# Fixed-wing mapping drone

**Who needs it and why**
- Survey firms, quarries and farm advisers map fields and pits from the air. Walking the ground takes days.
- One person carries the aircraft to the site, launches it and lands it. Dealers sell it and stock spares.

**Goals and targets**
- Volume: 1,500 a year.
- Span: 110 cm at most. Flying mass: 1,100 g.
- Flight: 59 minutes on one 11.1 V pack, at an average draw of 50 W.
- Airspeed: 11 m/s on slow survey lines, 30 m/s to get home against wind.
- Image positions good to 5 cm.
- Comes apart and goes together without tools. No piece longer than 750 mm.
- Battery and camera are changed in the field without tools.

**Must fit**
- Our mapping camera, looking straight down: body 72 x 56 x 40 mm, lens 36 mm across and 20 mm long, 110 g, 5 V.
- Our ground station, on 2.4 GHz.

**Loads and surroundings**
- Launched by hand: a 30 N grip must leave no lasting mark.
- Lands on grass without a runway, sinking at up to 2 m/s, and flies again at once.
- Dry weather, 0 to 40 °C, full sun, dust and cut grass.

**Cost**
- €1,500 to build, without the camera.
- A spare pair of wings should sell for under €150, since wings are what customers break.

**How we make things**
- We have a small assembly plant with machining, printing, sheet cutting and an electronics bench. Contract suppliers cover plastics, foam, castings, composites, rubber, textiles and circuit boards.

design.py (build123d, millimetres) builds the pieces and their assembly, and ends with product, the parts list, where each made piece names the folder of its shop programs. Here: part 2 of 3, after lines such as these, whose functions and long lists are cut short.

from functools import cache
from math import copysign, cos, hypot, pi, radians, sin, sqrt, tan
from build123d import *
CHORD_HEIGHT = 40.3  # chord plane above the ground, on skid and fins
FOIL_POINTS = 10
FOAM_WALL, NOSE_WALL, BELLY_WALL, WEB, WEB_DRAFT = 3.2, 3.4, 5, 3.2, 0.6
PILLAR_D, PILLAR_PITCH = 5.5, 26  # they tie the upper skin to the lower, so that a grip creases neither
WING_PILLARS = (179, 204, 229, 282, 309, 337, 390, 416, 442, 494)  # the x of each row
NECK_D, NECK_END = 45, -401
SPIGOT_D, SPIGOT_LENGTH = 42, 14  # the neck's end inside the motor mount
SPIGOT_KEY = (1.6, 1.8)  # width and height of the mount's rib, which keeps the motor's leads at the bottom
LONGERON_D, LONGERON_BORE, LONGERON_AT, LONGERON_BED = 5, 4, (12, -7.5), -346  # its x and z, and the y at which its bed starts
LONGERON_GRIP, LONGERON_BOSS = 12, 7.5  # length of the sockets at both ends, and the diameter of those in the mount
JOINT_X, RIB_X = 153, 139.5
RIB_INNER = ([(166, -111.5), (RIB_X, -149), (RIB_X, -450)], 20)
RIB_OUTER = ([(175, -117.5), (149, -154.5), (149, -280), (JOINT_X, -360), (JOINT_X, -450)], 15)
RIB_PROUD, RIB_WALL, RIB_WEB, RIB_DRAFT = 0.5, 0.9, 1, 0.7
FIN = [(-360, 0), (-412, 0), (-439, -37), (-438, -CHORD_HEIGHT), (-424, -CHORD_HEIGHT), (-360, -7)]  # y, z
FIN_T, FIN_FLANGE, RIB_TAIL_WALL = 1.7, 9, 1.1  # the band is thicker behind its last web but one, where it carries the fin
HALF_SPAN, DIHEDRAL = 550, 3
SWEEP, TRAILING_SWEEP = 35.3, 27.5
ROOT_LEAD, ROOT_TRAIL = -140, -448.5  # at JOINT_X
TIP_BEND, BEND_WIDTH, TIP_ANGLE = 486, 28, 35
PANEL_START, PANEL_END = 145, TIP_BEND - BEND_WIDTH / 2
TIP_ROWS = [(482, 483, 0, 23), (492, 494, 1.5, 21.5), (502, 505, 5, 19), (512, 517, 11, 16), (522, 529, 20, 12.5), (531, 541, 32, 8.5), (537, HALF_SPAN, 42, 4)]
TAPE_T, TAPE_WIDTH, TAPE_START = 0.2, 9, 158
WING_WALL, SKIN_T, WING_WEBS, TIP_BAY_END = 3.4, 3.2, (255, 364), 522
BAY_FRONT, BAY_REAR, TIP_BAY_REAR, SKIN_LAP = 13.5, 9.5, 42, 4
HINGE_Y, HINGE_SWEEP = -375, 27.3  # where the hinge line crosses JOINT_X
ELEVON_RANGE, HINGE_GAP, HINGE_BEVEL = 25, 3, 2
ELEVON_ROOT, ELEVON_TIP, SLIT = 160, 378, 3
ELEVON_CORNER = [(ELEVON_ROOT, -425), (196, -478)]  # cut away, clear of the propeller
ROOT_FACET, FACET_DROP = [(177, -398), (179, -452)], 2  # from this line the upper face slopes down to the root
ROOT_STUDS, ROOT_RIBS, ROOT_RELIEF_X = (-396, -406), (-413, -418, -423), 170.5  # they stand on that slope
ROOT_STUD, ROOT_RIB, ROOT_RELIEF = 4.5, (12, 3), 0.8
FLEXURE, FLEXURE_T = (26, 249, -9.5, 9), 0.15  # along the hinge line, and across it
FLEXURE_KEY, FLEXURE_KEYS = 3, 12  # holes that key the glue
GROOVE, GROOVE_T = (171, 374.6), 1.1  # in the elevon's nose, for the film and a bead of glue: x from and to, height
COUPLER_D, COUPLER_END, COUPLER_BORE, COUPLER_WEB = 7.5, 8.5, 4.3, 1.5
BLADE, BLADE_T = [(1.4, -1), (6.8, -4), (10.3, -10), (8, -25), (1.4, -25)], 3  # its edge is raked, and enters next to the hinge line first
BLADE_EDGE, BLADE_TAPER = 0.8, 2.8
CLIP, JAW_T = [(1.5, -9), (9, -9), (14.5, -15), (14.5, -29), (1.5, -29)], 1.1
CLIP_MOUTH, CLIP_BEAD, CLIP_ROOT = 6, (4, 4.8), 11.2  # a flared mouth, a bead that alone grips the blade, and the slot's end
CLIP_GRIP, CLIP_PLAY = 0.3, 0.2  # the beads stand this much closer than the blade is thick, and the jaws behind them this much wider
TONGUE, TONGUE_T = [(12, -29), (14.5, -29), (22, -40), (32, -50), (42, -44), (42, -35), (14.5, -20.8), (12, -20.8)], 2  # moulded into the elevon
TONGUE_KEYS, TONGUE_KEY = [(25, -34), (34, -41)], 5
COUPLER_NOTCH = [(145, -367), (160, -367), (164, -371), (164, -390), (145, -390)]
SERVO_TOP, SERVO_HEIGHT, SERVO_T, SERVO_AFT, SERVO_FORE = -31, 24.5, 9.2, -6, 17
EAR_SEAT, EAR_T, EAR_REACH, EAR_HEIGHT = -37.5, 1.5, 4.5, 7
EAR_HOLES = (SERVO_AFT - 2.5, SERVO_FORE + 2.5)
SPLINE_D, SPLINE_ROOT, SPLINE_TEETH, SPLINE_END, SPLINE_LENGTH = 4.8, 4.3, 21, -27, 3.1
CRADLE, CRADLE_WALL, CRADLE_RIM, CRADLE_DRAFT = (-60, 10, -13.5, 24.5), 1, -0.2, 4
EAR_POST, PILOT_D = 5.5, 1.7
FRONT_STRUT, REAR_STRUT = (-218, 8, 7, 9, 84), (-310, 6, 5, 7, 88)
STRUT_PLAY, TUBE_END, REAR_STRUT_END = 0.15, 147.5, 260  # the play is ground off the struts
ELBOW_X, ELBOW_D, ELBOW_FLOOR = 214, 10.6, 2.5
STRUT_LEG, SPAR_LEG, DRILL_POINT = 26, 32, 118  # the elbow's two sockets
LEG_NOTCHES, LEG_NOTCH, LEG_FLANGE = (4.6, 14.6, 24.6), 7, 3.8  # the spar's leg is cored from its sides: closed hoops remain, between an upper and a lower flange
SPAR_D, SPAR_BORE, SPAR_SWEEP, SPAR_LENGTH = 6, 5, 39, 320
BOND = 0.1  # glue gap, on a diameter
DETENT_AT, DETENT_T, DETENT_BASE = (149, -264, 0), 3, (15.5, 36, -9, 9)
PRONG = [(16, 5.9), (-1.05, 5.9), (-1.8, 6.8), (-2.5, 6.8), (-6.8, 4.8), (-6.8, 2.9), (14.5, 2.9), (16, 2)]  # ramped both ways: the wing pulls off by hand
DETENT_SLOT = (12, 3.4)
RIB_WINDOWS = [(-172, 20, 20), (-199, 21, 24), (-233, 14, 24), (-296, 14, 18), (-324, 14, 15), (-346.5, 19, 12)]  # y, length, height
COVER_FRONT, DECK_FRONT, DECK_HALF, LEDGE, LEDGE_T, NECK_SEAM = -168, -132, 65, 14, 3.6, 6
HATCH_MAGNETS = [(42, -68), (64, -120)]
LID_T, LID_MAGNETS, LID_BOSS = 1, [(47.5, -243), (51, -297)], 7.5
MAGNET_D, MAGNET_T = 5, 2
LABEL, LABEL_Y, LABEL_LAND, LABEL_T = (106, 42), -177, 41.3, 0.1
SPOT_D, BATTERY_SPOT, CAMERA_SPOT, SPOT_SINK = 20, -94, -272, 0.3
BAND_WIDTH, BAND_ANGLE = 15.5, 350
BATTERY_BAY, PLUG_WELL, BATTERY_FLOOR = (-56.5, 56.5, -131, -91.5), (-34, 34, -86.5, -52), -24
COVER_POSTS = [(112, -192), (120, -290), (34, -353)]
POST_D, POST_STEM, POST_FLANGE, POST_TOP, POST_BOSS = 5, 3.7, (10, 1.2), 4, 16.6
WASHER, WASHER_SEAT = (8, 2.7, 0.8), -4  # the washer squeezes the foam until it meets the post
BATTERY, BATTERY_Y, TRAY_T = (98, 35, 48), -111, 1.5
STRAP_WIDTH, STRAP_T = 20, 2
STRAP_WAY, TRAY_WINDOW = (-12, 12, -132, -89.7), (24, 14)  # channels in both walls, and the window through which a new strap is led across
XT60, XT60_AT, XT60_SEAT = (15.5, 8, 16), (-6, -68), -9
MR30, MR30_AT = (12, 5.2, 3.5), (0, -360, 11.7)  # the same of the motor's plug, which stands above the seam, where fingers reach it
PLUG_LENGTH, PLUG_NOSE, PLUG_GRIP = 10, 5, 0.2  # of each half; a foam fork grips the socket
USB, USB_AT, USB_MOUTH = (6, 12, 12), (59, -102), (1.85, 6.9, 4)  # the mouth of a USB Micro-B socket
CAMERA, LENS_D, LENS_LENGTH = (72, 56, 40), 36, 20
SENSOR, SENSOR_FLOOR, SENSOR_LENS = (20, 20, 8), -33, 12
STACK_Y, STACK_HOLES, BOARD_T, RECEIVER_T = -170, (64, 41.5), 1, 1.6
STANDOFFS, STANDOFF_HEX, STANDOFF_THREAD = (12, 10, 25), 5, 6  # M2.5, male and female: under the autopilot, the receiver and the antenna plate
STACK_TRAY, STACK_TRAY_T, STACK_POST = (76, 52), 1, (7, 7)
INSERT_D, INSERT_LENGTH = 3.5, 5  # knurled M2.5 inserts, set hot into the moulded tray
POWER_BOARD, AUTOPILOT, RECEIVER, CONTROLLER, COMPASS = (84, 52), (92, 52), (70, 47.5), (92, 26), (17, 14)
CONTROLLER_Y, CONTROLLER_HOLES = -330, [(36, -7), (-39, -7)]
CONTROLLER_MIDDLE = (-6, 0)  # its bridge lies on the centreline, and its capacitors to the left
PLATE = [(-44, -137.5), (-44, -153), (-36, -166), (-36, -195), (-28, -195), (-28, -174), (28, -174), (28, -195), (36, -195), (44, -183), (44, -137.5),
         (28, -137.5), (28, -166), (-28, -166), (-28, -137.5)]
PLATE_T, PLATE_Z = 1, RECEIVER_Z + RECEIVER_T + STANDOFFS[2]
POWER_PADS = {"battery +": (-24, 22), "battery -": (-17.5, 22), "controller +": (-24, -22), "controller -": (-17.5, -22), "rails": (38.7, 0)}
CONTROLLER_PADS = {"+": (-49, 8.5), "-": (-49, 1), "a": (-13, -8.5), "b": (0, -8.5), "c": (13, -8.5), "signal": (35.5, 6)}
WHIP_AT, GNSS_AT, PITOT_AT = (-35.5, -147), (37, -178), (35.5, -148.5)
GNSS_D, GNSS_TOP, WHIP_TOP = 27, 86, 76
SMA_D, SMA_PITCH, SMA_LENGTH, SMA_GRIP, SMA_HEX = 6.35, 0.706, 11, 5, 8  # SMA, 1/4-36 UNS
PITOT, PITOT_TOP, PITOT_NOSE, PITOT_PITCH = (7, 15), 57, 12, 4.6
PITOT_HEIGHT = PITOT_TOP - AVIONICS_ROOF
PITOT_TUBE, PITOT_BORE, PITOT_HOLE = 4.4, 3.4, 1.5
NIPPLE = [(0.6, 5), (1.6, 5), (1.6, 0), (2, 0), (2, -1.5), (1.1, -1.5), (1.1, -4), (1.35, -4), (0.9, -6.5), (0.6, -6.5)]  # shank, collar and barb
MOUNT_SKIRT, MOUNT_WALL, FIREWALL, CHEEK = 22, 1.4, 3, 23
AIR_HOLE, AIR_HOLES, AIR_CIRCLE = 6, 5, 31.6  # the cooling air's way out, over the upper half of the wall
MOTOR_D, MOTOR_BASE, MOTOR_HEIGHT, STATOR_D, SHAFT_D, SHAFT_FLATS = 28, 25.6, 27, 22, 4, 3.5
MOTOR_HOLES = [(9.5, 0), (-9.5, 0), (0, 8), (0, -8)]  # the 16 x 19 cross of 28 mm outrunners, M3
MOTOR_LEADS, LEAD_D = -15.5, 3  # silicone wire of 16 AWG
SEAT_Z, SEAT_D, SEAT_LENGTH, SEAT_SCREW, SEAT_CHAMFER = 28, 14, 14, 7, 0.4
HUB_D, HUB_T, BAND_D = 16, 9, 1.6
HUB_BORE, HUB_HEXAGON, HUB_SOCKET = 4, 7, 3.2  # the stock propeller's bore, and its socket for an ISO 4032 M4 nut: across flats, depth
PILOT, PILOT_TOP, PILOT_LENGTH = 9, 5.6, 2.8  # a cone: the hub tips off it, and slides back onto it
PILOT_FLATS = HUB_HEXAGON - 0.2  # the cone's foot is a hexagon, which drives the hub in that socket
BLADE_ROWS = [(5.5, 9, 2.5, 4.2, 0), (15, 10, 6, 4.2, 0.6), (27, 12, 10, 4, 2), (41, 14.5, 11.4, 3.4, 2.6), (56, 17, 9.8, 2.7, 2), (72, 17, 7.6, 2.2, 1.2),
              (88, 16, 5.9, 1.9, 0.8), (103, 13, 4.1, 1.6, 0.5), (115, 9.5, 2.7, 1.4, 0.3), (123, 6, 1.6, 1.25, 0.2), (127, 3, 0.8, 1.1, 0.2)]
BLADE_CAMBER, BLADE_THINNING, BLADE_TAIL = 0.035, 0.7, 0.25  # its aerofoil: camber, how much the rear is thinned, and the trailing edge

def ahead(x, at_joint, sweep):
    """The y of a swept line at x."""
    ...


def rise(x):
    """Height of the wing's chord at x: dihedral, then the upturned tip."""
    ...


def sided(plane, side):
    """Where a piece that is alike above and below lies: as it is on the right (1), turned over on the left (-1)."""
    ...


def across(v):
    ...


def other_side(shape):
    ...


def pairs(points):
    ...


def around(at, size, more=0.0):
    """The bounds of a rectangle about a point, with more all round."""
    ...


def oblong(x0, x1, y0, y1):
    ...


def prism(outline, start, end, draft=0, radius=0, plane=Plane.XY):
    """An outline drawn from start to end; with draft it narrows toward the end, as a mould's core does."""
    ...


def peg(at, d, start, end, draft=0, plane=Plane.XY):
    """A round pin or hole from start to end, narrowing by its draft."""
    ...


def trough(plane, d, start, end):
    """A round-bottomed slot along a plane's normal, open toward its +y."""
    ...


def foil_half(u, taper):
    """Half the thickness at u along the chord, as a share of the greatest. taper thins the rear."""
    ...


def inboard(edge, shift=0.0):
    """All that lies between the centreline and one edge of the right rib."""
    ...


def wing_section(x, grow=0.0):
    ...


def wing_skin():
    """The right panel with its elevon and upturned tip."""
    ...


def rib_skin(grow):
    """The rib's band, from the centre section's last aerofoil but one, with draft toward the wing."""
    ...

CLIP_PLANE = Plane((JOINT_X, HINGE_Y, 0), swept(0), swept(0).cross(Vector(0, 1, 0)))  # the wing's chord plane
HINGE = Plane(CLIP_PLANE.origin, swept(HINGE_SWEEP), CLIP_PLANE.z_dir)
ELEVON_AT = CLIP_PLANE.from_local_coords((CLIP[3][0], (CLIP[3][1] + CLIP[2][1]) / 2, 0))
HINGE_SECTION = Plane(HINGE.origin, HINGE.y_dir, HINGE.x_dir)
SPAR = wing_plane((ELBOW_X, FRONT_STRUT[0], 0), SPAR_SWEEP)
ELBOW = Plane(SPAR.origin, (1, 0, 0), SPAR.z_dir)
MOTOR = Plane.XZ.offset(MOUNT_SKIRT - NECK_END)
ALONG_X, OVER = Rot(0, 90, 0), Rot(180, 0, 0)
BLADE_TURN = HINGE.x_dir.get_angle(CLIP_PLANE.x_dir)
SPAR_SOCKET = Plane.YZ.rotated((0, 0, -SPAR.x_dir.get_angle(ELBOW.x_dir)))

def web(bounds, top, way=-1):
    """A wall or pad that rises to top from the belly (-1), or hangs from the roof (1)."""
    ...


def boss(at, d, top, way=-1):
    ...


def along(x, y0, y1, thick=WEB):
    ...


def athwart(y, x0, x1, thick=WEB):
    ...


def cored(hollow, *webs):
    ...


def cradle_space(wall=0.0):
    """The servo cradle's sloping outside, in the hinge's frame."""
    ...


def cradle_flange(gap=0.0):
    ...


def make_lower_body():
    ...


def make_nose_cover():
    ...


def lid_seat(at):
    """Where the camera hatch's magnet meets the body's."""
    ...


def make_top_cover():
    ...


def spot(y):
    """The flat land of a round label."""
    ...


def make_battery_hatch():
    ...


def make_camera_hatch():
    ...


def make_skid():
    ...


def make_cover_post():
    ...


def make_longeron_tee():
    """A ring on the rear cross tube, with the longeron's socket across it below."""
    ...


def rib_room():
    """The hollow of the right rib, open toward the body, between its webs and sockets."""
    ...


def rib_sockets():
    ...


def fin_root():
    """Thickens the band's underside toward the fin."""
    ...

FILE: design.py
def fin_flange():
    """Stiffens the fin's rear edge, and runs out at its tip."""
    (y0, z0), (y1, z1) = FIN[1:3]
    with BuildPart() as flange:
        add(prism([(y0 + 0.15, z0), (y1 + 0.15, z1), (y1 + 2.3, z1), (y0 + 2.3, z0)], JOINT_X + 1, JOINT_X - FIN_FLANGE - 1, RIB_DRAFT, plane=Plane.YZ))
        add(prism([(JOINT_X + 1, y0 + 3), (JOINT_X - FIN_FLANGE, y0 + 3), (JOINT_X - FIN_T + 0.2, y1 + 2), (JOINT_X + 1, y1 + 2)], -60, 10), mode=Mode.INTERSECT)
    return flange.part


@cache
def make_right_rib():
    with BuildPart() as rib:
        add(rib_skin(RIB_PROUD))
        add(prism(FIN, JOINT_X + 1, JOINT_X - FIN_T, plane=Plane.YZ))
        add([fin_root(), fin_flange()])
        add(inboard(RIB_OUTER), mode=Mode.INTERSECT)
        add(inboard(RIB_INNER), mode=Mode.SUBTRACT)
        add(rib_room(), mode=Mode.SUBTRACT)
        add(rib_sockets(), mode=Mode.SUBTRACT)
        with BuildSketch(Plane.YZ.offset(TUBE_END - 2)):
            for y, d, *_ in (FRONT_STRUT, REAR_STRUT):
                with Locations((y, 0)):
                    Circle(d / 2 + 0.2)
            for y, *size in RIB_WINDOWS:
                with Locations((y, 0.5)):
                    RectangleRounded(*size, 4)
            with Locations((DETENT_AT[1], 0)):
                Rectangle(*DETENT_SLOT)
            with Locations((HINGE_Y + 0.4, 0)):
                SlotOverall(COUPLER_D + 3.4, COUPLER_D + 0.8)
            with Locations(*[(HINGE_Y + 0.8 + n / cos(radians(HINGE_SWEEP)), 0) for n in EAR_HOLES]):
                SlotOverall(9, 4)  # lets a driver reach the servo's screws
        extrude(amount=15, mode=Mode.SUBTRACT)
        for y, d, *_ in (FRONT_STRUT, REAR_STRUT):  # lead-ins for the struts
            add(peg((y, 0), d + 9.6, DETENT_AT[0] + 4 + (y < -280) * 1.5, DETENT_AT[0] - 0.7 + (y < -280) * 1.5, 45, Plane.YZ), mode=Mode.SUBTRACT)
    return rib.part


def make_left_rib():
    return other_side(make_right_rib())


# Wings and elevons

def behind_hinge(side):
    """All that lies behind one flank of the hinge's groove: the wing's (1) or the elevon's (-1)."""
    edge, lean = side * HINGE_GAP / 2, side * 30 * tan(radians(HINGE_BEVEL))
    return prism([(edge, 0), (edge + lean, 30), (-140, 30), (-140, -30), (edge + lean, -30)], -40, 320, plane=HINGE_SECTION)


def flexure_keys():
    s0, s1, n0, _ = FLEXURE
    return [(s0 + (s1 - s0) * (k + 0.5) / FLEXURE_KEYS, n0 + 1.5 * FLEXURE_KEY) for k in range(FLEXURE_KEYS)]


def make_hinge_flexure():
    with BuildPart() as flexure:
        with BuildSketch():
            Polygon(*oblong(*FLEXURE), align=None)
            with Locations(*flexure_keys()):
                Circle(FLEXURE_KEY / 2, mode=Mode.SUBTRACT)
        extrude(amount=FLEXURE_T / 2, both=True)
    return flexure.part


def under_flexure(top):
    """The skin's ledge, which holds the flexure against the wing. The wing's webs end at it, and stop the flexure's edge."""
    return prism(oblong(*FLEXURE), -14, top, plane=HINGE)


def strut_socket():
    return peg((0, 0), FRONT_STRUT[1] - STRUT_PLAY + BOND / 2, -ELBOW_FLOOR, -STRUT_LEG - 30, -0.5, Plane.YZ)


def elbow_blank():
    with BuildPart() as elbow:
        Sphere(ELBOW_D / 2 + 0.1, rotation=(90, 0, 0))
        add(peg((0, 0), ELBOW_D, 0, -STRUT_LEG, plane=Plane.YZ))
        add(peg((0, 0), ELBOW_D, 0, SPAR_LEG, plane=SPAR_SOCKET))
        with BuildSketch(Plane((0, 0, 0), SPAR_SOCKET.z_dir, (0, 0, 1))):
            with Locations(*[(s, side * (LEG_FLANGE + ELBOW_D / 2) / 2) for s in LEG_NOTCHES for side in (1, -1)]):
                RectangleRounded(LEG_NOTCH, ELBOW_D / 2, 1)
        extrude(amount=ELBOW_D, both=True, taper=-0.7, mode=Mode.SUBTRACT)
        add(strut_socket(), mode=Mode.SUBTRACT)
    return elbow.part


def make_spar_elbow():
    r = (SPAR_D + BOND) / 2
    with BuildPart() as elbow:
        add(elbow_blank())
        with BuildSketch(Plane((0, 0, 0), SPAR_SOCKET.z_dir, (0, 0, 1))):
            Polygon((ELBOW_FLOOR - r / tan(radians(DRILL_POINT / 2)), 0), (SPAR_LEG, 0), (SPAR_LEG, r), (ELBOW_FLOOR, r), align=None)
        revolve(axis=Axis((0, 0, 0), SPAR_SOCKET.z_dir), mode=Mode.SUBTRACT)  # drilled: a slide cannot draw aslant
    return elbow.part


def frame_troughs():
    """Open from below, for the spar, the elbow and both struts."""
    spar, flat = Plane(SPAR.origin, -SPAR.y_dir, SPAR.x_dir), [Plane((0, y, 0), (0, -1, 0), (1, 0, 0)) for y, *_ in (FRONT_STRUT, REAR_STRUT)]
    return [trough(spar, SPAR_D + BOND, 0, ELBOW_FLOOR + SPAR_LENGTH + 0.5), trough(spar, ELBOW_D + 1, -3, SPAR_LEG + 1), trough(flat[0], ELBOW_D + 1, ELBOW_X - STRUT_LEG - 1, ELBOW_X + 4),
            *(trough(plane, d - STRUT_PLAY + BOND, TUBE_END + 1, end) for plane, (_, d, *_), end in zip(flat, (FRONT_STRUT, REAR_STRUT), (ELBOW_X, REAR_STRUT_END + 0.5)))]


def skin_ribs():
    """They rise from the skin into the troughs, and shut the spar, both struts and the detent in."""
    x, y, _ = DETENT_AT
    ends = (ELBOW_X - STRUT_LEG - 2, REAR_STRUT_END)
    return [prism(oblong(*athwart(0, SPAR_LEG + 2, SPAR_LENGTH)), -(SPAR_D + BOND) / 2, -16, -WEB_DRAFT, plane=SPAR),
            *(web(athwart(at, RIB_X, end), (STRUT_PLAY - BOND - d) / 2) for (at, d, *_), end in zip((FRONT_STRUT, REAR_STRUT), ends)),
            web((RIB_X, x + WEB + 2, y + DETENT_BASE[2], y + DETENT_BASE[3]), -DETENT_T / 2 - BOND), web(along(x + DETENT_BASE[1] - 10, y + DETENT_BASE[2], y + DETENT_BASE[3], 10), -DETENT_T / 2)]


def bay_outline():
    """Round all of the right wing's bays, in plan."""
    front = [(x, ahead(x, ROOT_LEAD, SWEEP) - back - BAY_FRONT) for x, back in ((159, 0), (TIP_BEND, 1), (TIP_BAY_END, TIP_ROWS[4][2] + 22))]
    hinge = [(x, ahead(x, HINGE_Y, HINGE_SWEEP) + BAY_REAR) for x in (ELEVON_TIP + SLIT + 8, 176)]
    rear = [(x, ahead(x, ROOT_TRAIL, TRAILING_SWEEP) + back) for x, back in ((TIP_BAY_END, TIP_BAY_REAR + 40), (TIP_BEND, TIP_BAY_REAR), (hinge[0][0], TIP_BAY_REAR))]
    return [*front, *rear, *hinge, (156.4, -357), (152.4, -280), (152.4, -165)]


def wall_zones(thick, slant):
    """The panel and its tip, each with the height of a wall there."""
    return [(prism(oblong(x0, x1, -700, -100), -30, 70), wall) for x0, x1, wall in ((RIB_X, PANEL_END, thick), (PANEL_END, HALF_SPAN, thick / cos(radians(slant))))]


def wing_pillars():
    """Rows of pillars, evenly spaced between the bays' rim and the webs that cross each row."""
    rim, (x, y, _) = bay_outline(), DETENT_AT
    spar_end = SPAR.from_local_coords((SPAR_LENGTH + 12, 0, 0))
    walls = [*zip(rim, [*rim[1:], rim[0]]), ((ELBOW_X, FRONT_STRUT[0]), (spar_end.X, spar_end.Y)),
             *(((RIB_X, at), (end, at)) for at, end in ((FRONT_STRUT[0], ELBOW_X), (REAR_STRUT[0], WING_WEBS[0]), *((y + n, x + DETENT_BASE[1]) for n in DETENT_BASE[2:])))]
    pillars = []
    for row in WING_PILLARS:
        ends = sorted(y0 + (y1 - y0) * (row - x0) / (x1 - x0) for (x0, y0), (x1, y1) in walls if (x0 < row) != (x1 < row))
        for a, b in zip(ends, ends[1:]):
            gaps = round((b - a) / PILLAR_PITCH)
            pillars += [boss((row, a + (b - a) * k / gaps), PILLAR_D, rise(row) - 16, 1) for k in range(1, gaps)]
    return pillars


def wing_bays():
    x, y, _ = DETENT_AT
    with BuildPart() as room:
        for zone, wall in wall_zones(WING_WALL, TIP_ANGLE):
            with BuildPart():
                add(prism(bay_outline(), -25, 60))
                add(zone, mode=Mode.INTERSECT)
                add(Pos(0, 0, -wall) * wing_skin(), mode=Mode.INTERSECT)
    return cored(room.part, wing_pillars(), *(web(along(x, -600, -100), rise(x) - 16, 1) for x in (*WING_WEBS, PANEL_END - WEB)),
                 prism(oblong(*athwart(0, 0, SPAR_LENGTH + 12)), -2, 25, -WEB_DRAFT, plane=SPAR),
                 web(athwart(FRONT_STRUT[0], RIB_X, ELBOW_X), -2, 1), web(athwart(REAR_STRUT[0], RIB_X, WING_WEBS[0]), -1, 1),
                 web((x + DETENT_BASE[0], x + DETENT_BASE[1] + WEB, y + DETENT_BASE[2] - WEB, y + DETENT_BASE[3] + WEB), -DETENT_T / 2, 1))


def skin_plan():
    """The lower skin in plan: it laps over the bays' rim, and runs out at the root."""
    with BuildPart() as plan:
        with BuildSketch(Plane.XY.offset(-25)):
            Polygon(*bay_outline()[::-1], align=None)
            offset(amount=SKIN_LAP, kind=Kind.INTERSECTION)
            Polygon(*oblong(RIB_X + 1, bay_outline()[-3][0], bay_outline()[-3][1] - 2, bay_outline()[-1][1]), align=None)
        extrude(amount=90)
    return plan.part


@cache
def skin_rebate():
    """All under the inner face of the lower skin."""
    with BuildPart() as rebate:
        for zone, wall in wall_zones(SKIN_T, TIP_ANGLE + 8):
            with BuildPart():
                add(skin_plan())
                add(zone, mode=Mode.INTERSECT)
                add(under_chord(), mode=Mode.INTERSECT)
                add(Pos(0, 0, wall) * wing_skin(), mode=Mode.SUBTRACT)
    return rebate.part


def under_chord():
    """All below the right wing's chord: level at the root, then dihedral and upturned tip."""
    bend = [PANEL_END + BEND_WIDTH * k / 7 for k in range(8)]
    line = [(40, 0), *((x, rise(x)) for x in (JOINT_X, *bend, HALF_SPAN + 40))]
    return prism([*line, (line[-1][0], -90), (line[0][0], -90)], 60, 720, plane=Plane.XZ)


def detent_socket():
    """Open from below, like the troughs."""
    x, y, _ = DETENT_AT
    return prism(oblong(RIB_X, x + DETENT_BASE[1] + BOND, y + DETENT_BASE[2] - BOND, y + DETENT_BASE[3] + BOND), DETENT_T / 2, -25, -WEB_DRAFT)


def elevon_gap():
    with BuildPart() as gap:
        add(behind_hinge(1))
        add(prism(oblong(100, ELEVON_TIP + SLIT, -650, -300), -60, 60), mode=Mode.INTERSECT)
    return gap.part


@cache
def wing_panel():
    """The right wing without its elevon."""
    with BuildPart() as panel:
        add(wing_skin())
        add(inboard(RIB_OUTER), mode=Mode.SUBTRACT)
        add(elevon_gap(), mode=Mode.SUBTRACT)
        add(prism(COUPLER_NOTCH, -20, 20), mode=Mode.SUBTRACT)
    return panel.part


@cache
def make_right_wing():
    with BuildPart() as wing:
        add(wing_panel())
        for room in (wing_bays(), skin_rebate(), under_flexure(FLEXURE_T / 2), frame_troughs(), detent_socket()):
            add(room, mode=Mode.SUBTRACT)
    return wing.part


def make_left_wing():
    return other_side(make_right_wing())


@cache
def make_right_wing_skin():
    with BuildPart() as skin:
        add(skin_rebate())
        add([under_flexure(-FLEXURE_T / 2), *skin_ribs()])
        add(wing_panel(), mode=Mode.INTERSECT)
    return skin.part


def make_left_wing_skin():
    return other_side(make_right_wing_skin())


def flexure_groove():
    """Along the elevon's nose, with draft. The film is glued against its upper lip."""
    floor, top, reach = FLEXURE[2], FLEXURE_T / 2, 40
    wide = reach * tan(radians(WEB_DRAFT))
    with BuildPart() as groove:
        add(prism([(floor, top - GROOVE_T), (floor + reach, top - GROOVE_T - wide), (floor + reach, top + wide), (floor, top)], -40, 320, plane=HINGE_SECTION))
        add(prism(oblong(*GROOVE, -650, -300), -40, 50), mode=Mode.INTERSECT)
    return groove.part


def root_facet():
    a, b, c = (max((p for p, _ in wing_skin().find_intersection_points(Axis((*at, 0), (0, 0, 1)))), key=lambda p: p.Z) for at in (*ROOT_FACET, ELEVON_CORNER[0]))
    return Plane(a, z_dir=(c - Vector(0, 0, FACET_DROP) - a).cross(b - a))


def root_relief():
    """Two studs and three ribs on the slope at the elevon's root."""
    with BuildPart() as relief:
        with BuildSketch():
            with Locations(*[(ROOT_RELIEF_X, y) for y in ROOT_STUDS]):
                Circle(ROOT_STUD / 2)
            with Locations(*[(ROOT_RELIEF_X, y) for y in ROOT_RIBS]):
                SlotOverall(*ROOT_RIB)
        extrude(amount=10)
        split(bisect_by=root_facet().offset(ROOT_RELIEF), keep=Keep.BOTTOM)
    return relief.part


@cache
def elevon_blank():
    clip_x, clip_y = JOINT_X + CLIP[3][0] - 0.5, HINGE_Y + CLIP[3][1] - 1.2
    root = [(clip_x, -350), (clip_x, clip_y), (ELEVON_ROOT, clip_y), *ELEVON_CORNER]
    with BuildPart() as elevon:
        add(wing_skin())
        add(prism([*root, (ELEVON_CORNER[1][0], -620), (ELEVON_TIP, -620), (ELEVON_TIP, -350)], -40, 50), mode=Mode.INTERSECT)
        add(behind_hinge(-1), mode=Mode.INTERSECT)
        split(bisect_by=root_facet(), keep=Keep.BOTTOM)
        add(root_relief())
        add(flexure_groove(), mode=Mode.SUBTRACT)
    return elevon.part


@cache
def make_right_elevon():
    """Moulded round its clip. Its origin lies on the clip's shoulder, toward which the foam shrinks."""
    with BuildPart() as elevon:
        with Locations(-ELEVON_AT):
            add(elevon_blank())
            add(CLIP_PLANE.location * make_elevon_clip(), mode=Mode.SUBTRACT)
    return elevon.part


def make_left_elevon():
    return other_side(make_right_elevon())


def make_wing_detent():
    with BuildPart() as detent:
        with BuildSketch():
            Polygon(*oblong(*DETENT_BASE), align=None)
            Polygon(*PRONG, align=None)
            mirror(about=Plane.XZ)
            with Locations((22, 0), (30, 0)):
                Circle(2.5, mode=Mode.SUBTRACT)  # keys for the glue
        extrude(amount=DETENT_T / 2, both=True)
    return detent.part


def across_clip(half, start, end):
    """A section that is alike above and below the chord, drawn aft."""
    return prism([*half, *((x, -z) for x, z in half[::-1])], start, end, plane=Plane.XZ)


def clip_slot():
    """Takes the coupler's blade, which touches only the beads."""
    bead, jaw, mouth = (BLADE_T - CLIP_GRIP) / 2, (BLADE_T + CLIP_PLAY) / 2, CLIP_MOUTH / 2
    return across_clip([(-30, mouth), (CLIP[0][0], mouth), *((x, bead) for x in CLIP_BEAD), (CLIP_BEAD[1] + 0.6, jaw), (CLIP_ROOT - 0.6, jaw - 0.05), (CLIP_ROOT, jaw - 0.65)], -20, 0.5 - CLIP[3][1])


@cache
def make_elevon_clip():
    lip, back = CLIP_MOUTH / 2 + JAW_T, (BLADE_T + CLIP_PLAY) / 2 + JAW_T
    with BuildPart() as clip:
        with BuildSketch():
            Polygon(*CLIP[::-1], align=None)
        extrude(amount=lip + 1, both=True, taper=1)
        add(across_clip([(0, lip), (CLIP[0][0] + 0.6, lip), (CLIP_BEAD[1], back), (20, back)], 0, 40), mode=Mode.INTERSECT)
        with BuildSketch():
            Polygon(*TONGUE, align=None)
            with Locations(*TONGUE_KEYS):
                Circle(TONGUE_KEY / 2, mode=Mode.SUBTRACT)
        extrude(amount=TONGUE_T / 2, both=True)
        add(clip_slot(), mode=Mode.SUBTRACT)
    return clip.part


def coupler_blade():
    """Tapered toward the edge that enters the clip."""
    tip, heel = (Vector(*p) for p in BLADE[2:4])
    edge = Plane(tip, (heel - tip).cross(Vector(0, 0, -1)), heel - tip)
    half = [(-30, BLADE_T), (-BLADE_TAPER, BLADE_T), (-BLADE_TAPER, BLADE_T / 2), (0, BLADE_EDGE / 2)]
    with BuildPart() as blade:
        add(prism(BLADE, -BLADE_T / 2, BLADE_T / 2))
        add(prism([*half, *((x, -z) for x, z in half[::-1])], -20, 30, plane=edge), mode=Mode.INTERSECT)
    return blade.part


def spline(start, end, play=0.0):
    """The servo's 21-tooth output, along X."""
    radii = [(SPLINE_D if k % 2 == 0 else SPLINE_ROOT) / 2 + play for k in range(2 * SPLINE_TEETH)]
    return prism([(r * cos(k * pi / SPLINE_TEETH), r * sin(k * pi / SPLINE_TEETH)) for k, r in enumerate(radii)], start, end, plane=Plane.YZ)


def coupler_cores():
    """The spline's socket with the screw's hole, and the bore that the driver goes down."""
    with BuildPart() as socket:
        add(spline(SPLINE_END - 25, SPLINE_END, 0.02))
        add(peg((0, 0), 2.2, SPLINE_END - 1, SPLINE_END + COUPLER_WEB, plane=Plane.YZ))
    return socket.part, peg((0, 0), COUPLER_BORE, SPLINE_END + COUPLER_WEB, COUPLER_END + 40, -0.5, Plane.YZ)


def make_coupler():
    with BuildPart() as coupler:
        add(peg((0, 0), COUPLER_D, SPLINE_END - SPLINE_LENGTH, COUPLER_END, plane=Plane.YZ))
        chamfer(coupler.edges().filter_by(GeomType.CIRCLE), 0.3)
        add(Rot(0, 0, BLADE_TURN) * coupler_blade())
        add(coupler_cores(), mode=Mode.SUBTRACT)
    return coupler.part


def cradle_pilots():
    return [peg((n, 0), PILOT_D, EAR_SEAT - EAR_POST - 0.2, EAR_SEAT + 1, plane=Plane.YZ) for n in EAR_HOLES]


def cradle_room():
    lead = (SERVO_AFT + SERVO_FORE) / 2
    with BuildPart() as room:
        add(cradle_space(CRADLE_WALL))
        split(bisect_by=Plane.XY.offset(-SERVO_T / 2))
        add(prism(oblong(CRADLE[0] - 5, CRADLE[0] + 4, lead - 2.5, lead + 2.5), 1, -2.2, 3))  # the lead's way out
    return room.part


@cache
def make_right_cradle():
    floor = -SERVO_T / 2
    with BuildPart() as cradle:
        add([cradle_space(), cradle_flange()])
        add(prism(oblong(-80, 20, -60, 60), floor - CRADLE_WALL, CRADLE_RIM), mode=Mode.INTERSECT)
        add(HINGE.to_local_coords(prism(oblong(0, RIB_X - BOND, -420, -300), -20, 20)), mode=Mode.INTERSECT)  # up to the rib
        add(cradle_room(), mode=Mode.SUBTRACT)
        for n0, n1 in ((CRADLE[2] + 1.5, SERVO_AFT - 0.1), (SERVO_FORE + 0.1, CRADLE[3] - 1.5)):
            add(prism(oblong(EAR_SEAT - EAR_POST, EAR_SEAT, n0, n1), floor, 2.8, 0.5))
        add(prism(oblong(-21, -19.4, -5, 5), floor, CRADLE_RIM, 1))  # saddle under the coupler
        add(peg((0, 0), COUPLER_D + 0.3, -23, -17, plane=Plane.YZ), mode=Mode.SUBTRACT)
        add(cradle_pilots(), mode=Mode.SUBTRACT)
    return cradle.part


def make_left_cradle():
    with BuildPart() as cradle:
        add(make_right_cradle().mirror(Plane.XY))
    return cradle.part


# Propeller drive

def mount_room():
    width, height = SPIGOT_KEY
    key = prism(oblong(-width / 2, width / 2, SPIGOT_D / 2 - height, NECK_D / 2), -FIREWALL, 1 - MOUNT_SKIRT, 0.6)
    mouth = -FIREWALL - LONGERON_GRIP
    sockets = [cored(peg(at, LONGERON_BOSS, -FIREWALL, mouth, 0.5), peg(at, LONGERON_D + BOND / 2, -FIREWALL, mouth, -0.5)) for at in pairs([LONGERON_AT])]
    return cored(peg((0, 0), NECK_D - 2 * MOUNT_WALL + 0.2, -MOUNT_SKIRT, -FIREWALL, 0.5), key, *sockets)


@cache
def make_motor_mount():
    with BuildPart() as mount:
        add(peg((0, 0), NECK_D, -MOUNT_SKIRT, CHEEK, 0.5))
        add(mount_room(), mode=Mode.SUBTRACT)
        add(peg((0, 0), NECK_D - 3.2, CHEEK, 0, 0.7), mode=Mode.SUBTRACT)
        add(prism([(-12.5, 0), (12.5, 0), (19, CHEEK + 6), (-19, CHEEK + 6)], -30, 30, radius=4, plane=Plane.XZ), mode=Mode.SUBTRACT)  # open above and below the bell
        with BuildSketch(Plane.XY.offset(-FIREWALL)):
            Circle(3.5)
            with Locations(*MOTOR_HOLES):
                Circle(1.7)
            with PolarLocations(AIR_CIRCLE / 2, AIR_HOLES, 10, 160, endpoint=True):
                Circle(AIR_HOLE / 2)
            with Locations((0, MOTOR_LEADS)):
                SlotOverall(MR30[0] + 2.5, MR30[1] + 1.3)  # passes the motor's plug
        extrude(amount=FIREWALL, mode=Mode.SUBTRACT)
    return mount.part

def make_propeller_seat():
    with BuildPart() as seat:
        with BuildSketch():
            Circle(SEAT_D / 2)
        extrude(amount=SEAT_LENGTH)
        chamfer(seat.edges().filter_by(GeomType.CIRCLE), SEAT_CHAMFER)
        with Locations((0, 0, SEAT_LENGTH + PILOT_LENGTH / 2)):
            Cone(PILOT / 2, PILOT_TOP / 2, PILOT_LENGTH)
        with BuildSketch(Plane.XY.offset(SEAT_LENGTH)):
            Circle(SEAT_D / 2)
            RegularPolygon(PILOT_FLATS / 2, 6, major_radius=False, mode=Mode.SUBTRACT)
        extrude(amount=PILOT_LENGTH, mode=Mode.SUBTRACT)
        with Locations(Rot(180, 0, 0)):
            CounterSinkHole(SHAFT_D / 2, SHAFT_D / 2 + SEAT_CHAMFER, counter_sink_angle=90)
        with Locations(Plane.XZ.shift_origin((0, 0, SEAT_SCREW))):
            Cylinder(1.5, SEAT_D, mode=Mode.SUBTRACT)  # M3, from both sides
    return seat.part


# Trays, plate, probe, boards and labels

def stack_holes():
    return [(x * STACK_HOLES[0] / 2, y * STACK_HOLES[1] / 2) for x in (1, -1) for y in (1, -1)]


def make_avionics_tray():
    with BuildPart() as tray:
        with BuildSketch():
            RectangleRounded(*STACK_TRAY, 6)
            RectangleRounded(STACK_HOLES[0] - 10, STACK_HOLES[1] - 5, 5, mode=Mode.SUBTRACT)
        extrude(amount=STACK_TRAY_T)
        with BuildSketch():
            with Locations(*stack_holes()):
                Circle(STACK_POST[0] / 2)
        extrude(amount=STACK_POST[1], taper=1)
        for y in (STACK_HOLES[1] / 2, -STACK_HOLES[1] / 2):
            add(prism(oblong(*around((0, y), (STACK_HOLES[0], 1))), 0, STACK_TRAY_T + 1.6))
        with BuildSketch(Plane.XY.offset(STACK_POST[1])):
            with Locations(*stack_holes()):
                Circle(INSERT_D / 2)
        extrude(amount=-INSERT_LENGTH - 1, taper=0.5, mode=Mode.SUBTRACT)
        with Locations(*stack_holes()):
            Hole(BOARD_HOLE / 2)
    return tray.part


def battery_tray_outline():
    with BuildSketch() as outline:
        RectangleRounded(BATTERY[0], BATTERY[1] + 3, 4)
        with Locations((0, BATTERY[1] / 2 + 5), (0, -BATTERY[1] / 2 - 5)):
            Rectangle(STRAP_WIDTH + 2, 10, mode=Mode.SUBTRACT)
        with Locations((-32, 0), (32, 0)):
            SlotOverall(24, 14, rotation=90, mode=Mode.SUBTRACT)
        SlotOverall(*TRAY_WINDOW, mode=Mode.SUBTRACT)
    return outline.sketch


def make_battery_tray():
    with BuildPart() as tray:
        extrude(battery_tray_outline(), amount=TRAY_T)
    return tray.part


def plate_holes():
    """Over the stack's two rear holes."""
    return [(x, STACK_Y + y) for x, y in stack_holes() if y < 0]


def antenna_plate_outline():
    with BuildSketch() as outline:
        Polygon(*PLATE, align=None)
        fillet(outline.vertices(), 3)
        with Locations(WHIP_AT, GNSS_AT):
            Circle(3.25, mode=Mode.SUBTRACT)  # SMA bulkhead holes
        with Locations(*plate_holes()):
            Circle(BOARD_HOLE / 2, mode=Mode.SUBTRACT)
        with Locations(PITOT_AT):
            SlotCenterToCenter(2 * PITOT_PITCH, PITOT_BORE + 0.8, rotation=90, mode=Mode.SUBTRACT)
    return outline.sketch


def make_antenna_plate():
    with BuildPart() as plate:
        extrude(antenna_plate_outline(), amount=PLATE_T)
    return plate.part


PITOT_MOUTH, PITOT_STATIC = PITOT_HEIGHT - 5, PITOT_HEIGHT - 8


def pitot_cores():
    """Ram pressure in front, the status lamp's well in the middle, still pressure behind."""
    return [peg((0, y), d, 0, PITOT_HEIGHT - 3, 0.55) for y, d in ((PITOT_PITCH, PITOT_BORE), (0, 3.15), (-PITOT_PITCH, PITOT_BORE))]


def pitot_blank():
    with BuildPart() as probe:
        with BuildSketch():
            SlotOverall(PITOT[1], PITOT[0], rotation=90)
        extrude(amount=PITOT_HEIGHT)
        fillet(probe.edges().group_by(Axis.Z)[-1], 2.5)
        add(peg((0, PITOT_MOUTH), PITOT_TUBE, -PITOT_PITCH, -PITOT_NOSE, plane=Plane.XZ))
        add(pitot_cores(), mode=Mode.SUBTRACT)
    return probe.part


def make_pitot_probe():
    with BuildPart() as probe:
        add(pitot_blank())
        add(peg((0, PITOT_MOUTH), PITOT_HOLE, -PITOT_PITCH, -PITOT_NOSE, plane=Plane.XZ), mode=Mode.SUBTRACT)
        add(peg((-PITOT_PITCH, PITOT_STATIC), PITOT_HOLE, -PITOT[0], PITOT[0], plane=Plane.YZ), mode=Mode.SUBTRACT)
    return probe.part


BOARD_CORNER, BOARD_HOLE, WIRE_HOLE = 3, 2.7, 2.15


def bare_board(size, holes=(), wires=(), thick=BOARD_T, middle=(0, 0)):
    with BuildPart() as board:
        with BuildSketch():
            with Locations(middle):
                RectangleRounded(*size, BOARD_CORNER)
            for places, d in ((holes, BOARD_HOLE), (wires, WIRE_HOLE)):
                for at in places:
                    with Locations(at):
                        Circle(d / 2, mode=Mode.SUBTRACT)
        extrude(amount=thick)
    return board.part


def make_power_board():
    return bare_board(POWER_BOARD, stack_holes(), [at for name, at in POWER_PADS.items() if name != "rails"])


def make_autopilot_board():
    return bare_board(AUTOPILOT, stack_holes())


def make_speed_controller():
    return bare_board(CONTROLLER, CONTROLLER_HOLES, [at for name, at in CONTROLLER_PADS.items() if name != "signal"], middle=CONTROLLER_MIDDLE)


def make_compass_board():
    return bare_board(COMPASS)


LABEL_CORNER, LABEL_HOLE = 4, 15


def make_deck_label():
    with BuildPart() as label:
        with BuildSketch():
            RectangleRounded(*LABEL, LABEL_CORNER)
            with Locations((GNSS_AT[0], GNSS_AT[1] - LABEL_Y)):
                Circle(LABEL_HOLE / 2, mode=Mode.SUBTRACT)
        extrude(amount=LABEL_T)
    return label.part


def make_hatch_label():
    return peg((0, 0), SPOT_D, 0, LABEL_T)


def make_neck_label():
    with BuildPart() as label:
        with BuildSketch(Plane.XZ):
            with Locations((NECK_D / 2, 0)):
                Rectangle(LABEL_T, BAND_WIDTH, align=Align.MIN)
        revolve(axis=Axis.Z, revolution_arc=BAND_ANGLE)
    return label.part


# Bought parts

def screw(d, length, head_d, head_h):
    """A cross-recessed pan head screw."""
    with BuildPart() as part:
        Cylinder(head_d / 2, head_h, align=(Align.CENTER, Align.CENTER, Align.MIN))
        fillet(part.edges().group_by(Axis.Z)[-1], head_h / 2)
        Cylinder(d / 2, length, align=(Align.CENTER, Align.CENTER, Align.MAX))
        chamfer(part.edges().group_by(Axis.Z)[0], d * 0.12)
        with BuildSketch(Plane.XY.offset(head_h)):
            Rectangle(d, d / 4)
            Rectangle(d / 4, d)
        extrude(amount=-head_h * 0.55, mode=Mode.SUBTRACT)
    return part.part


def button_screw(d, length, head_d, head_h, socket):
    with BuildPart() as part:
        with BuildSketch(Plane.XZ):
            with BuildLine():
                rim = Polyline((socket * 0.65, head_h), (0, head_h), (0, -length), (d * 0.38, -length), (d / 2, d * 0.12 - length), (d / 2, 0), (head_d / 2, 0), (head_d / 2, head_h * 0.15))
                RadiusArc(rim @ 0, rim @ 1, head_d / 2)
            make_face()
        revolve(axis=Axis.Z)
        with BuildSketch(Plane.XY.offset(head_h)):
            RegularPolygon(socket / 2, 6, major_radius=False)
        extrude(amount=-head_h * 0.65, mode=Mode.SUBTRACT)
    return part.part


def tube(d, bore, length, plane=Plane.XY):
    with BuildPart() as part:
        with BuildSketch(plane):
            Circle(d / 2)
            Circle(bore / 2, mode=Mode.SUBTRACT)
        extrude(amount=length)
    return part.part


def block(size, radius, start=0.0):
    return prism(oblong(*around((0, 0), size)), start, start + size[2], radius=radius)


def make_insert():
    return tube(INSERT_D, 2.5, -INSERT_LENGTH)


def standoff(length):
    with BuildPart() as part:
        with BuildSketch():
            RegularPolygon(STANDOFF_HEX / 2, 6, major_radius=False, rotation=30)
        extrude(amount=length)
        add(peg((0, 0), 2.5, 0, -STANDOFF_THREAD))
        with Locations((0, 0, length)):
            Hole(1.25, STANDOFF_THREAD)
    return part.part


def make_motor_base():
    with BuildPart() as base:
        with BuildSketch():
            Circle(MOTOR_BASE / 2)
            with PolarLocations(MOTOR_BASE / 2, 4, 45):
                Circle(4.3, mode=Mode.SUBTRACT)
            with Locations(*MOTOR_HOLES):
                Circle(1.5, mode=Mode.SUBTRACT)
        extrude(amount=3.8)
        add(peg((0, 0), 10, 0, MOTOR_HEIGHT - 4))  # the tube that holds both bearings
        add(prism(oblong(-5, 5, MOTOR_LEADS - 1.7, -11), 0.5, 3.5))
        add([peg((k * (LEAD_D + 0.1), MOTOR_LEADS), LEAD_D, 1, -FIREWALL - 1) for k in (-1, 0, 1)])  # the three leads
        Hole(SHAFT_D / 2 + 0.02)
        add([peg((0, 0), 8, z, z + 3) for z in (0, MOTOR_HEIGHT - 7)], mode=Mode.SUBTRACT)
    return base.part


def make_motor_stator():
    with BuildPart() as stator:
        with Locations((0, 0, MOTOR_HEIGHT / 2)):
            Cylinder(STATOR_D / 2, 16)
            Cylinder(STATOR_D / 2 - 1, 18.4)
            Cylinder(5, MOTOR_HEIGHT, mode=Mode.SUBTRACT)
            with PolarLocations(STATOR_D * 0.42, 12):
                Box(STATOR_D * 0.3, 0.9, MOTOR_HEIGHT, mode=Mode.SUBTRACT)
    return stator.part


def make_motor_bell():
    r, inside = MOTOR_D / 2, STATOR_D / 2 + 0.25
    with BuildPart() as bell:
        with BuildSketch(Plane.XZ):
            Polygon((0, 0.5), (SHAFT_D / 2 - 0.01, 0.5), (SHAFT_D / 2 - 0.01, MOTOR_HEIGHT - 3.5), (inside, MOTOR_HEIGHT - 3.5), (inside, 4.3), (r, 4.3), (r, MOTOR_HEIGHT - 4),
                    (r - 3.5, MOTOR_HEIGHT - 2.5), (r - 3.5, MOTOR_HEIGHT), (SHAFT_D / 2 - 0.01, MOTOR_HEIGHT), (SHAFT_D / 2 - 0.01, SEAT_Z + SEAT_LENGTH), (0, SEAT_Z + SEAT_LENGTH), align=None)
        revolve(axis=Axis.Z)
        add(tube(7, SHAFT_D - 0.5, SEAT_Z - MOTOR_HEIGHT, Plane.XY.offset(MOTOR_HEIGHT)))
        with BuildSketch(Plane.XY.offset(MOTOR_HEIGHT - 3.5)):
            with PolarLocations(7, 6):
                Circle(2)
        extrude(amount=3.5, mode=Mode.SUBTRACT)
        with Locations(*[(0, side * (SHAFT_FLATS / 2 + 1), SEAT_Z + SEAT_SCREW) for side in (1, -1)]):
            Box(SHAFT_D, 2, 5, mode=Mode.SUBTRACT)
    return bell.part


def make_motor_bearing():
    return tube(8, SHAFT_D + 0.04, 3)


def blade_line(u, r, width, climb, _, rake):
    """The mean line of one of the blade's rows, from the leading edge (0) to the trailing edge (1). It bulges forward."""
    return Vector(r, width * (u - 0.5), climb * (u - 0.5) - rake - 4 * BLADE_CAMBER * hypot(width, climb) ** 2 / width * u * (1 - u))


def blade_section(*row):
    """A cambered aerofoil with a round nose and a thin tail."""
    def spot(turn):
        u = 1 - cos(turn / 2)
        return blade_line(u, *row) + Vector(0, 0, copysign(row[3] * foil_half(u, BLADE_THINNING) + u * BLADE_TAIL / 2, turn))

    points = [spot(pi * k / FOIL_POINTS) for k in range(-FOIL_POINTS, FOIL_POINTS + 1)]
    return Wire([Edge.make_spline(points, parameters=list(range(len(points)))), Edge.make_line(points[-1], points[0])])


def make_propeller():
    blade = Solid.make_loft([blade_section(*row) for row in BLADE_ROWS])
    with BuildPart() as propeller:
        with BuildSketch():
            Circle(HUB_D / 2)
        extrude(amount=HUB_T / 2, both=True, taper=1)
        with PolarLocations(0, 2):
            add(blade)
        Hole(HUB_BORE / 2)
        with BuildSketch(Plane.XY.offset(-HUB_T / 2)):
            RegularPolygon(HUB_HEXAGON / 2, 6, major_radius=False)
        extrude(amount=HUB_SOCKET, mode=Mode.SUBTRACT)
    return propeller.part


def rubber_band(reach, spread):
    """Hooked on both screws of the seat, and drawn over the back of the hub."""
    hook, back = 1.5 + BAND_D / 2, SEAT_LENGTH + HUB_T + BAND_D / 2
    with BuildPart() as band:
        with BuildLine() as path:
            corners = [(hook, reach, SEAT_SCREW - hook), (spread, reach, back), (spread, -reach, back), (hook, -reach, SEAT_SCREW - hook)]
            FilletPolyline(*corners, *((-x, y, z) for x, y, z in corners[::-1]), radius=1.3, close=True)
        with BuildSketch(Plane(path.wire() @ 0, z_dir=path.wire() % 0)):
            Circle(BAND_D / 2)
        sweep()
    return band.part


def make_servo_case():
    bottom = SERVO_TOP - SERVO_HEIGHT
    with BuildPart() as case:
        add(prism(oblong(SERVO_AFT, SERVO_FORE, -SERVO_T / 2, SERVO_T / 2), bottom, SERVO_TOP, radius=1, plane=Plane.YZ))
        with BuildSketch(Plane.YZ.offset(EAR_SEAT)):
            Polygon(*oblong(SERVO_AFT - EAR_REACH, SERVO_FORE + EAR_REACH, -EAR_HEIGHT / 2, EAR_HEIGHT / 2), align=None)
            with Locations(*[(n, 0) for n in EAR_HOLES]):
                Circle(1.2, mode=Mode.SUBTRACT)
        extrude(amount=EAR_T)
        add(peg((0, 0), 8, SERVO_TOP, SERVO_TOP + 0.6, plane=Plane.YZ))
        add(peg((0, 0), SPLINE_D + 0.1, SERVO_TOP - 6, SERVO_TOP + 1, plane=Plane.YZ), mode=Mode.SUBTRACT)
    return case.part


def make_servo_output():
    with BuildPart() as output:
        add(peg((0, 0), SPLINE_D, SERVO_TOP - 5.9, SPLINE_END - SPLINE_LENGTH - 0.1, plane=Plane.YZ))
        add(spline(SERVO_TOP, SPLINE_END))
        add(peg((0, 0), 2, SPLINE_END - 5, SPLINE_END, plane=Plane.YZ), mode=Mode.SUBTRACT)
    return output.part


@cache
def make_right_tape():
    edge = [(x, ahead(x, ROOT_LEAD, SWEEP)) for x in (TAPE_START, PANEL_END - 1)]
    with BuildPart() as tape:
        add(prism([*((x, y + 5) for x, y in edge), *((x, y - TAPE_WIDTH) for x, y in edge[::-1])], -30, 50))
        for grow, mode in ((TAPE_T, Mode.INTERSECT), (0.02, Mode.SUBTRACT)):
            add(Solid.make_loft([wing_section(x, grow) for x in (PANEL_START, PANEL_END)], ruled=True), mode=mode)
    return tape.part


def make_battery():
    with BuildPart() as battery:
        add(block(BATTERY, 0))
        fillet(battery.edges(), 2.5)
    return battery.part


def make_strap():
    with BuildPart() as strap:
        with BuildSketch(Plane.YZ):
            with Locations((0, (BATTERY[2] + TRAY_T) / 2)):
                RectangleRounded(BATTERY[1] + 2 * STRAP_T, BATTERY[2] + TRAY_T + 2 * STRAP_T, STRAP_T + 0.5)
                Rectangle(BATTERY[1], BATTERY[2] + TRAY_T, mode=Mode.SUBTRACT)
        extrude(amount=STRAP_WIDTH / 2, both=True)
    return strap.part


def xt60(start, end, less=0.0):
    """The keyed section of an XT60 connector, upright."""
    w, h = XT60[0] / 2 - less, XT60[1] / 2 - less
    return prism([(-w, -h), (w - 2, -h), (w, 2 - h), (w, h - 2), (w - 2, h), (-w, h)], start, end)


def make_battery_socket():
    with BuildPart() as socket:
        add(xt60(0, XT60[2]))
        add(xt60(XT60[2] - 7, XT60[2], 1), mode=Mode.SUBTRACT)
    return socket.part


def make_battery_plug():
    with BuildPart() as plug:
        add([xt60(XT60[2] - 7, XT60[2], 1), xt60(XT60[2], XT60[2] + 8)])
    return plug.part


def keyed(size, start, end, less=0.0):
    """A length of an XT30 or MR30 connector, along y: one pair of its corners is cut off, so that it goes in one way only."""
    w, h = size[0] / 2 - less, size[1] / 2 - less
    return prism([(-w, -h), (w, -h), (w, h - 1.2), (w - 1.2, h), (1.2 - w, h), (-w, h - 1.2)], -start, -end, plane=Plane.XZ)


def lead_socket(size):
    with BuildPart() as socket:
        add(keyed(size, 0, PLUG_LENGTH))
        add(keyed(size, 0, PLUG_NOSE, 0.6), mode=Mode.SUBTRACT)
    return socket.part


def lead_plug(size):
    with BuildPart() as plug:
        add([keyed(size, 0, -PLUG_LENGTH), keyed(size, 0, PLUG_NOSE, 0.6)])
    return plug.part


def make_hose_nipple():
    with BuildPart() as nipple:
        with BuildSketch(Plane.XZ):
            Polygon(*NIPPLE[::-1], align=None)
        revolve(axis=Axis.Z)
    return nipple.part


def make_usb_socket():
    with BuildPart() as socket:
        add(block(USB, 0.5))
        add(block(USB_MOUTH, 0.5, USB[2] - USB_MOUTH[2]), mode=Mode.SUBTRACT)
    return socket.part


def make_camera():
    with BuildPart() as camera:
        add(block(CAMERA, 4))
        fillet(camera.edges().group_by(Axis.Z)[-1], 3)
        add(peg((0, 0), LENS_D, 0, -LENS_LENGTH))
        chamfer(camera.edges().group_by(Axis.Z)[0], 1)
        add(peg((0, 0), LENS_D - 6, -LENS_LENGTH, 3 - LENS_LENGTH), mode=Mode.SUBTRACT)
        add(prism(oblong(18, 30, 12, 20), CAMERA[2] - 3, CAMERA[2], radius=1), mode=Mode.SUBTRACT)  # socket for its lead
        add(prism(oblong(-12, 12, -22, -19.5), CAMERA[2] - 6, CAMERA[2]), mode=Mode.SUBTRACT)  # card slot
    return camera.part


def make_camera_glass():
    return peg((0, 0), LENS_D - 6 - BOND, 3 - LENS_LENGTH, 1.5 - LENS_LENGTH)


def make_ground_sensor():
    with BuildPart() as sensor:
        add(block(SENSOR, 1))
        add(peg((0, 0), SENSOR_LENS, 0, -5))
        add(peg((0, 0), SENSOR_LENS - 3, -5, -4, 30), mode=Mode.SUBTRACT)
    return sensor.part


def make_receiver():
    with BuildPart() as receiver:
        add(bare_board(RECEIVER, stack_holes(), thick=RECEIVER_T))
        add(block((48, 38, 4), 1.5, RECEIVER_T))
        add(prism(oblong(-33, -28, -7, 7), RECEIVER_T, RECEIVER_T + 4))  # data socket
        add(peg((29, -8), 3.5, RECEIVER_T, RECEIVER_T + 3))  # antenna socket
    return receiver.part


def hexagon(start, end):
    return prism([(SMA_HEX / sqrt(3) * cos(k * pi / 3), SMA_HEX / sqrt(3) * sin(k * pi / 3)) for k in range(6)], start, end)


def make_antenna_socket():
    with BuildPart() as socket:
        add([hexagon(-2, 0), peg((0, 0), SMA_D, 0, SMA_LENGTH), peg((0, 0), 3.5, -2, -5)])
    return socket.part


def make_antenna_nut():
    with BuildPart() as nut:
        add(hexagon(0, 1.8))
        Hole(SMA_D / 2)
    return nut.part


ANTENNA_Z = PLATE_Z + SMA_LENGTH - SMA_GRIP


def antenna(profile, crown):
    """Turned about its SMA nut, from (radius, height in the airframe)."""
    with BuildPart() as part:
        with BuildSketch(Plane.XZ) as section:
            Polygon((0, SMA_GRIP), (SMA_D / 2, SMA_GRIP), (SMA_D / 2, 0), *((r, z - ANTENNA_Z) for r, z in profile), (0, profile[-1][1] - ANTENNA_Z), align=None)
            fillet(section.vertices().group_by(Axis.Y)[-1].sort_by(Axis.X)[-1], crown)
        revolve(axis=Axis.Z)
    return part.part


def make_gnss_antenna():
    r = GNSS_D / 2
    return antenna([(6, ANTENNA_Z), (6, 43), (r + 0.8, 44.5), (r + 0.8, 51), (r, 52), (r - 0.8, GNSS_TOP)], 3)


def make_radio_antenna():
    return antenna([(4.5, ANTENNA_Z), (4.5, 47), (2.8, 51), (2, WHIP_TOP)], 1.5)


def make_status_lamp():
    with BuildPart() as lamp:
        add([peg((0, 0), 3.8, 0, 1), peg((0, 0), 3, 1, 5.1)])
        fillet(lamp.edges().group_by(Axis.Z)[-1], 1.4)
        add([peg((x, 0), 0.5, 0, -4) for x in (-1.25, 1.25)])
    return lamp.part


# Assembly

UP = Pos(0, 0, CHORD_HEIGHT)
SIDES = {"right": 1, "left": -1}
AT_HINGE = {side: UP * sided(HINGE, side) for side in (1, -1)}
AT_MOTOR = UP * MOTOR.location
BATTERY_Z = BATTERY_FLOOR + TRAY_T


def in_stack(z):
    return [UP * Pos(x, STACK_Y + y, z) for x, y in stack_holes()]


def level(x, y, side):
    """Along the span from x, on the right (1) or turned over on the left (-1)."""
    return UP * sided(Plane((x, y, 0), (1, 0, 0), (0, 0, 1)), side)


def span_tube(d, bore, start, end):
    return tube(d, bore, end - start, Plane.YZ.offset(start))


if __name__ == "__main__":
    foam = {"Lower body": make_lower_body(), "Nose cover": make_nose_cover(), "Top cover": make_top_cover(), "Battery hatch": make_battery_hatch(),
            "Right wing": make_right_wing(), "Left wing": make_left_wing(), "Right wing skin": make_right_wing_skin(), "Left wing skin": make_left_wing_skin(),
            "Right elevon": make_right_elevon(), "Left elevon": make_left_elevon()}
    magnet, insert = peg((0, 0), MAGNET_D, 0, MAGNET_T), make_insert()
    lower_standoff, upper_standoff, plate_standoff = (standoff(length) for length in STANDOFFS)
    tapping_screw, coupler_screw, stack_screw = screw(2.2, 6.5, 4.2, 1.8), screw(2, 5, 4, 1.6), screw(2.5, 6, 5, 2.1)
    motor_screw, seat_screw = (button_screw(3, length, 5.7, 1.65, 2) for length in (6, 10))
    post, washer, tee = make_cover_post(), tube(*WASHER), make_longeron_tee()
    front_tube, rear_tube = (span_tube(outer, d, -TUBE_END, TUBE_END) for _, d, _, outer, _ in (FRONT_STRUT, REAR_STRUT))
    front_strut = span_tube(FRONT_STRUT[1] - STRUT_PLAY, FRONT_STRUT[2], FRONT_STRUT[4], ELBOW_X - ELBOW_FLOOR)
    rear_strut = span_tube(REAR_STRUT[1] - STRUT_PLAY, REAR_STRUT[2], REAR_STRUT[4], REAR_STRUT_END)
    spar = span_tube(SPAR_D, SPAR_BORE, ELBOW_FLOOR, ELBOW_FLOOR + SPAR_LENGTH)
    longeron_ends = -REAR_STRUT[0] - LONGERON_GRIP / 2, -MOTOR.origin.Y - FIREWALL
    longeron = tube(LONGERON_D, LONGERON_BORE, longeron_ends[1] - longeron_ends[0], Plane.XZ.offset(longeron_ends[0]))
    elbow, detent, clip, coupler, hatch_label = make_spar_elbow(), make_wing_detent(), make_elevon_clip(), make_coupler(), make_hatch_label()
    servo_case, servo_output, flexure, nipple = make_servo_case(), make_servo_output(), make_hinge_flexure(), make_hose_nipple()
    antenna_socket, antenna_nut, bearing = make_antenna_socket(), make_antenna_nut(), make_motor_bearing()
    inner_band, outer_band = rubber_band(HUB_D / 2 + BAND_D / 2, 2.3), rubber_band(HUB_D / 2 + 1.7 * BAND_D, 4.6)

    assembly = Compound(children=[
        UP * foam["Lower body"],  # Lower body-1
        UP * foam["Nose cover"],  # Nose cover-1
        UP * foam["Top cover"],  # Top cover-1
        *[UP * Pos(*at, 0) * post for at in pairs(COVER_POSTS)],  # Cover post
        *[UP * Pos(*at, -POST_STEM - WASHER[2]) * washer for at in pairs(COVER_POSTS)],  # Cover washer
        *[UP * Pos(*at, -POST_STEM - WASHER[2]) * OVER * tapping_screw for at in pairs(COVER_POSTS)],  # Cover screw
        UP * foam["Battery hatch"],  # Battery hatch-1
        UP * make_camera_hatch(),  # Camera hatch-1
        UP * make_skid(),  # Belly skid-1
        UP * make_right_rib(),  # Right rib-1
        UP * make_left_rib(),  # Left rib-1
        UP * Pos(0, FRONT_STRUT[0], 0) * front_tube,  # Front cross tube-1
        UP * Pos(0, REAR_STRUT[0], 0) * rear_tube,  # Rear cross tube-1
        *[UP * Pos(x, REAR_STRUT[0], 0) * tee for x, _ in pairs([LONGERON_AT])],  # Longeron tee
        *[UP * Pos(x, 0, z) * longeron for x, z in pairs([LONGERON_AT])],  # Longeron
        *[UP * Pos(*at, LEDGE - MAGNET_T) * magnet for at in pairs(HATCH_MAGNETS)],  # Magnet
        *[UP * Pos(*at, LEDGE) * magnet for at in pairs(HATCH_MAGNETS)],  # Magnet
        *[UP * Pos(*at, lid_seat(at) - MAGNET_T) * magnet for at in pairs(LID_MAGNETS)],  # Magnet
        *[UP * Pos(*at, lid_seat(at)) * magnet for at in pairs(LID_MAGNETS)],  # Magnet
        UP * Pos(0, LABEL_Y, LABEL_LAND) * make_deck_label(),  # Deck label-1
        *[UP * spot(y).location * hatch_label for y in (BATTERY_SPOT, CAMERA_SPOT)],  # Hatch label
        AT_MOTOR * Pos(0, 0, 0.5 - MOUNT_SKIRT) * Rot(0, 0, 90 - BAND_ANGLE / 2) * make_neck_label(),  # Neck label-1

        UP * foam["Right wing"],  # Right wing-1
        UP * foam["Left wing"],  # Left wing-1
        UP * make_right_tape(),  # Right edge tape-1
        UP * other_side(make_right_tape()),  # Left edge tape-1
        UP * foam["Right wing skin"],  # Right wing skin-1
        UP * foam["Left wing skin"],  # Left wing skin-1
        *[level(0, FRONT_STRUT[0], side) * front_strut for side in (1, -1)],  # Front strut
        *[level(0, REAR_STRUT[0], side) * rear_strut for side in (1, -1)],  # Rear strut
        *[UP * sided(ELBOW, side) * elbow for side in (1, -1)],  # Spar elbow
        *[UP * sided(SPAR, side) * spar for side in (1, -1)],  # Wing spar
        *[level(*DETENT_AT[:2], side) * detent for side in (1, -1)],  # Wing detent
        *[AT_HINGE[side] * flexure for side in (1, -1)],  # Hinge flexure
        UP * Pos(ELEVON_AT) * foam["Right elevon"],  # Right elevon-1
        UP * Pos(across(ELEVON_AT)) * foam["Left elevon"],  # Left elevon-1
        *[UP * sided(CLIP_PLANE, side) * clip for side in (1, -1)],  # Elevon clip

        AT_HINGE[1] * make_right_cradle(),  # Right servo cradle-1
        AT_HINGE[-1] * make_left_cradle(),  # Left servo cradle-1
        *[AT_HINGE[side] * servo_case for side in (1, -1)],  # Servo case
        *[AT_HINGE[side] * servo_output for side in (1, -1)],  # Servo output
        *[AT_HINGE[side] * Pos(EAR_SEAT + EAR_T, n, 0) * ALONG_X * tapping_screw for side in (1, -1) for n in EAR_HOLES],  # Servo screw
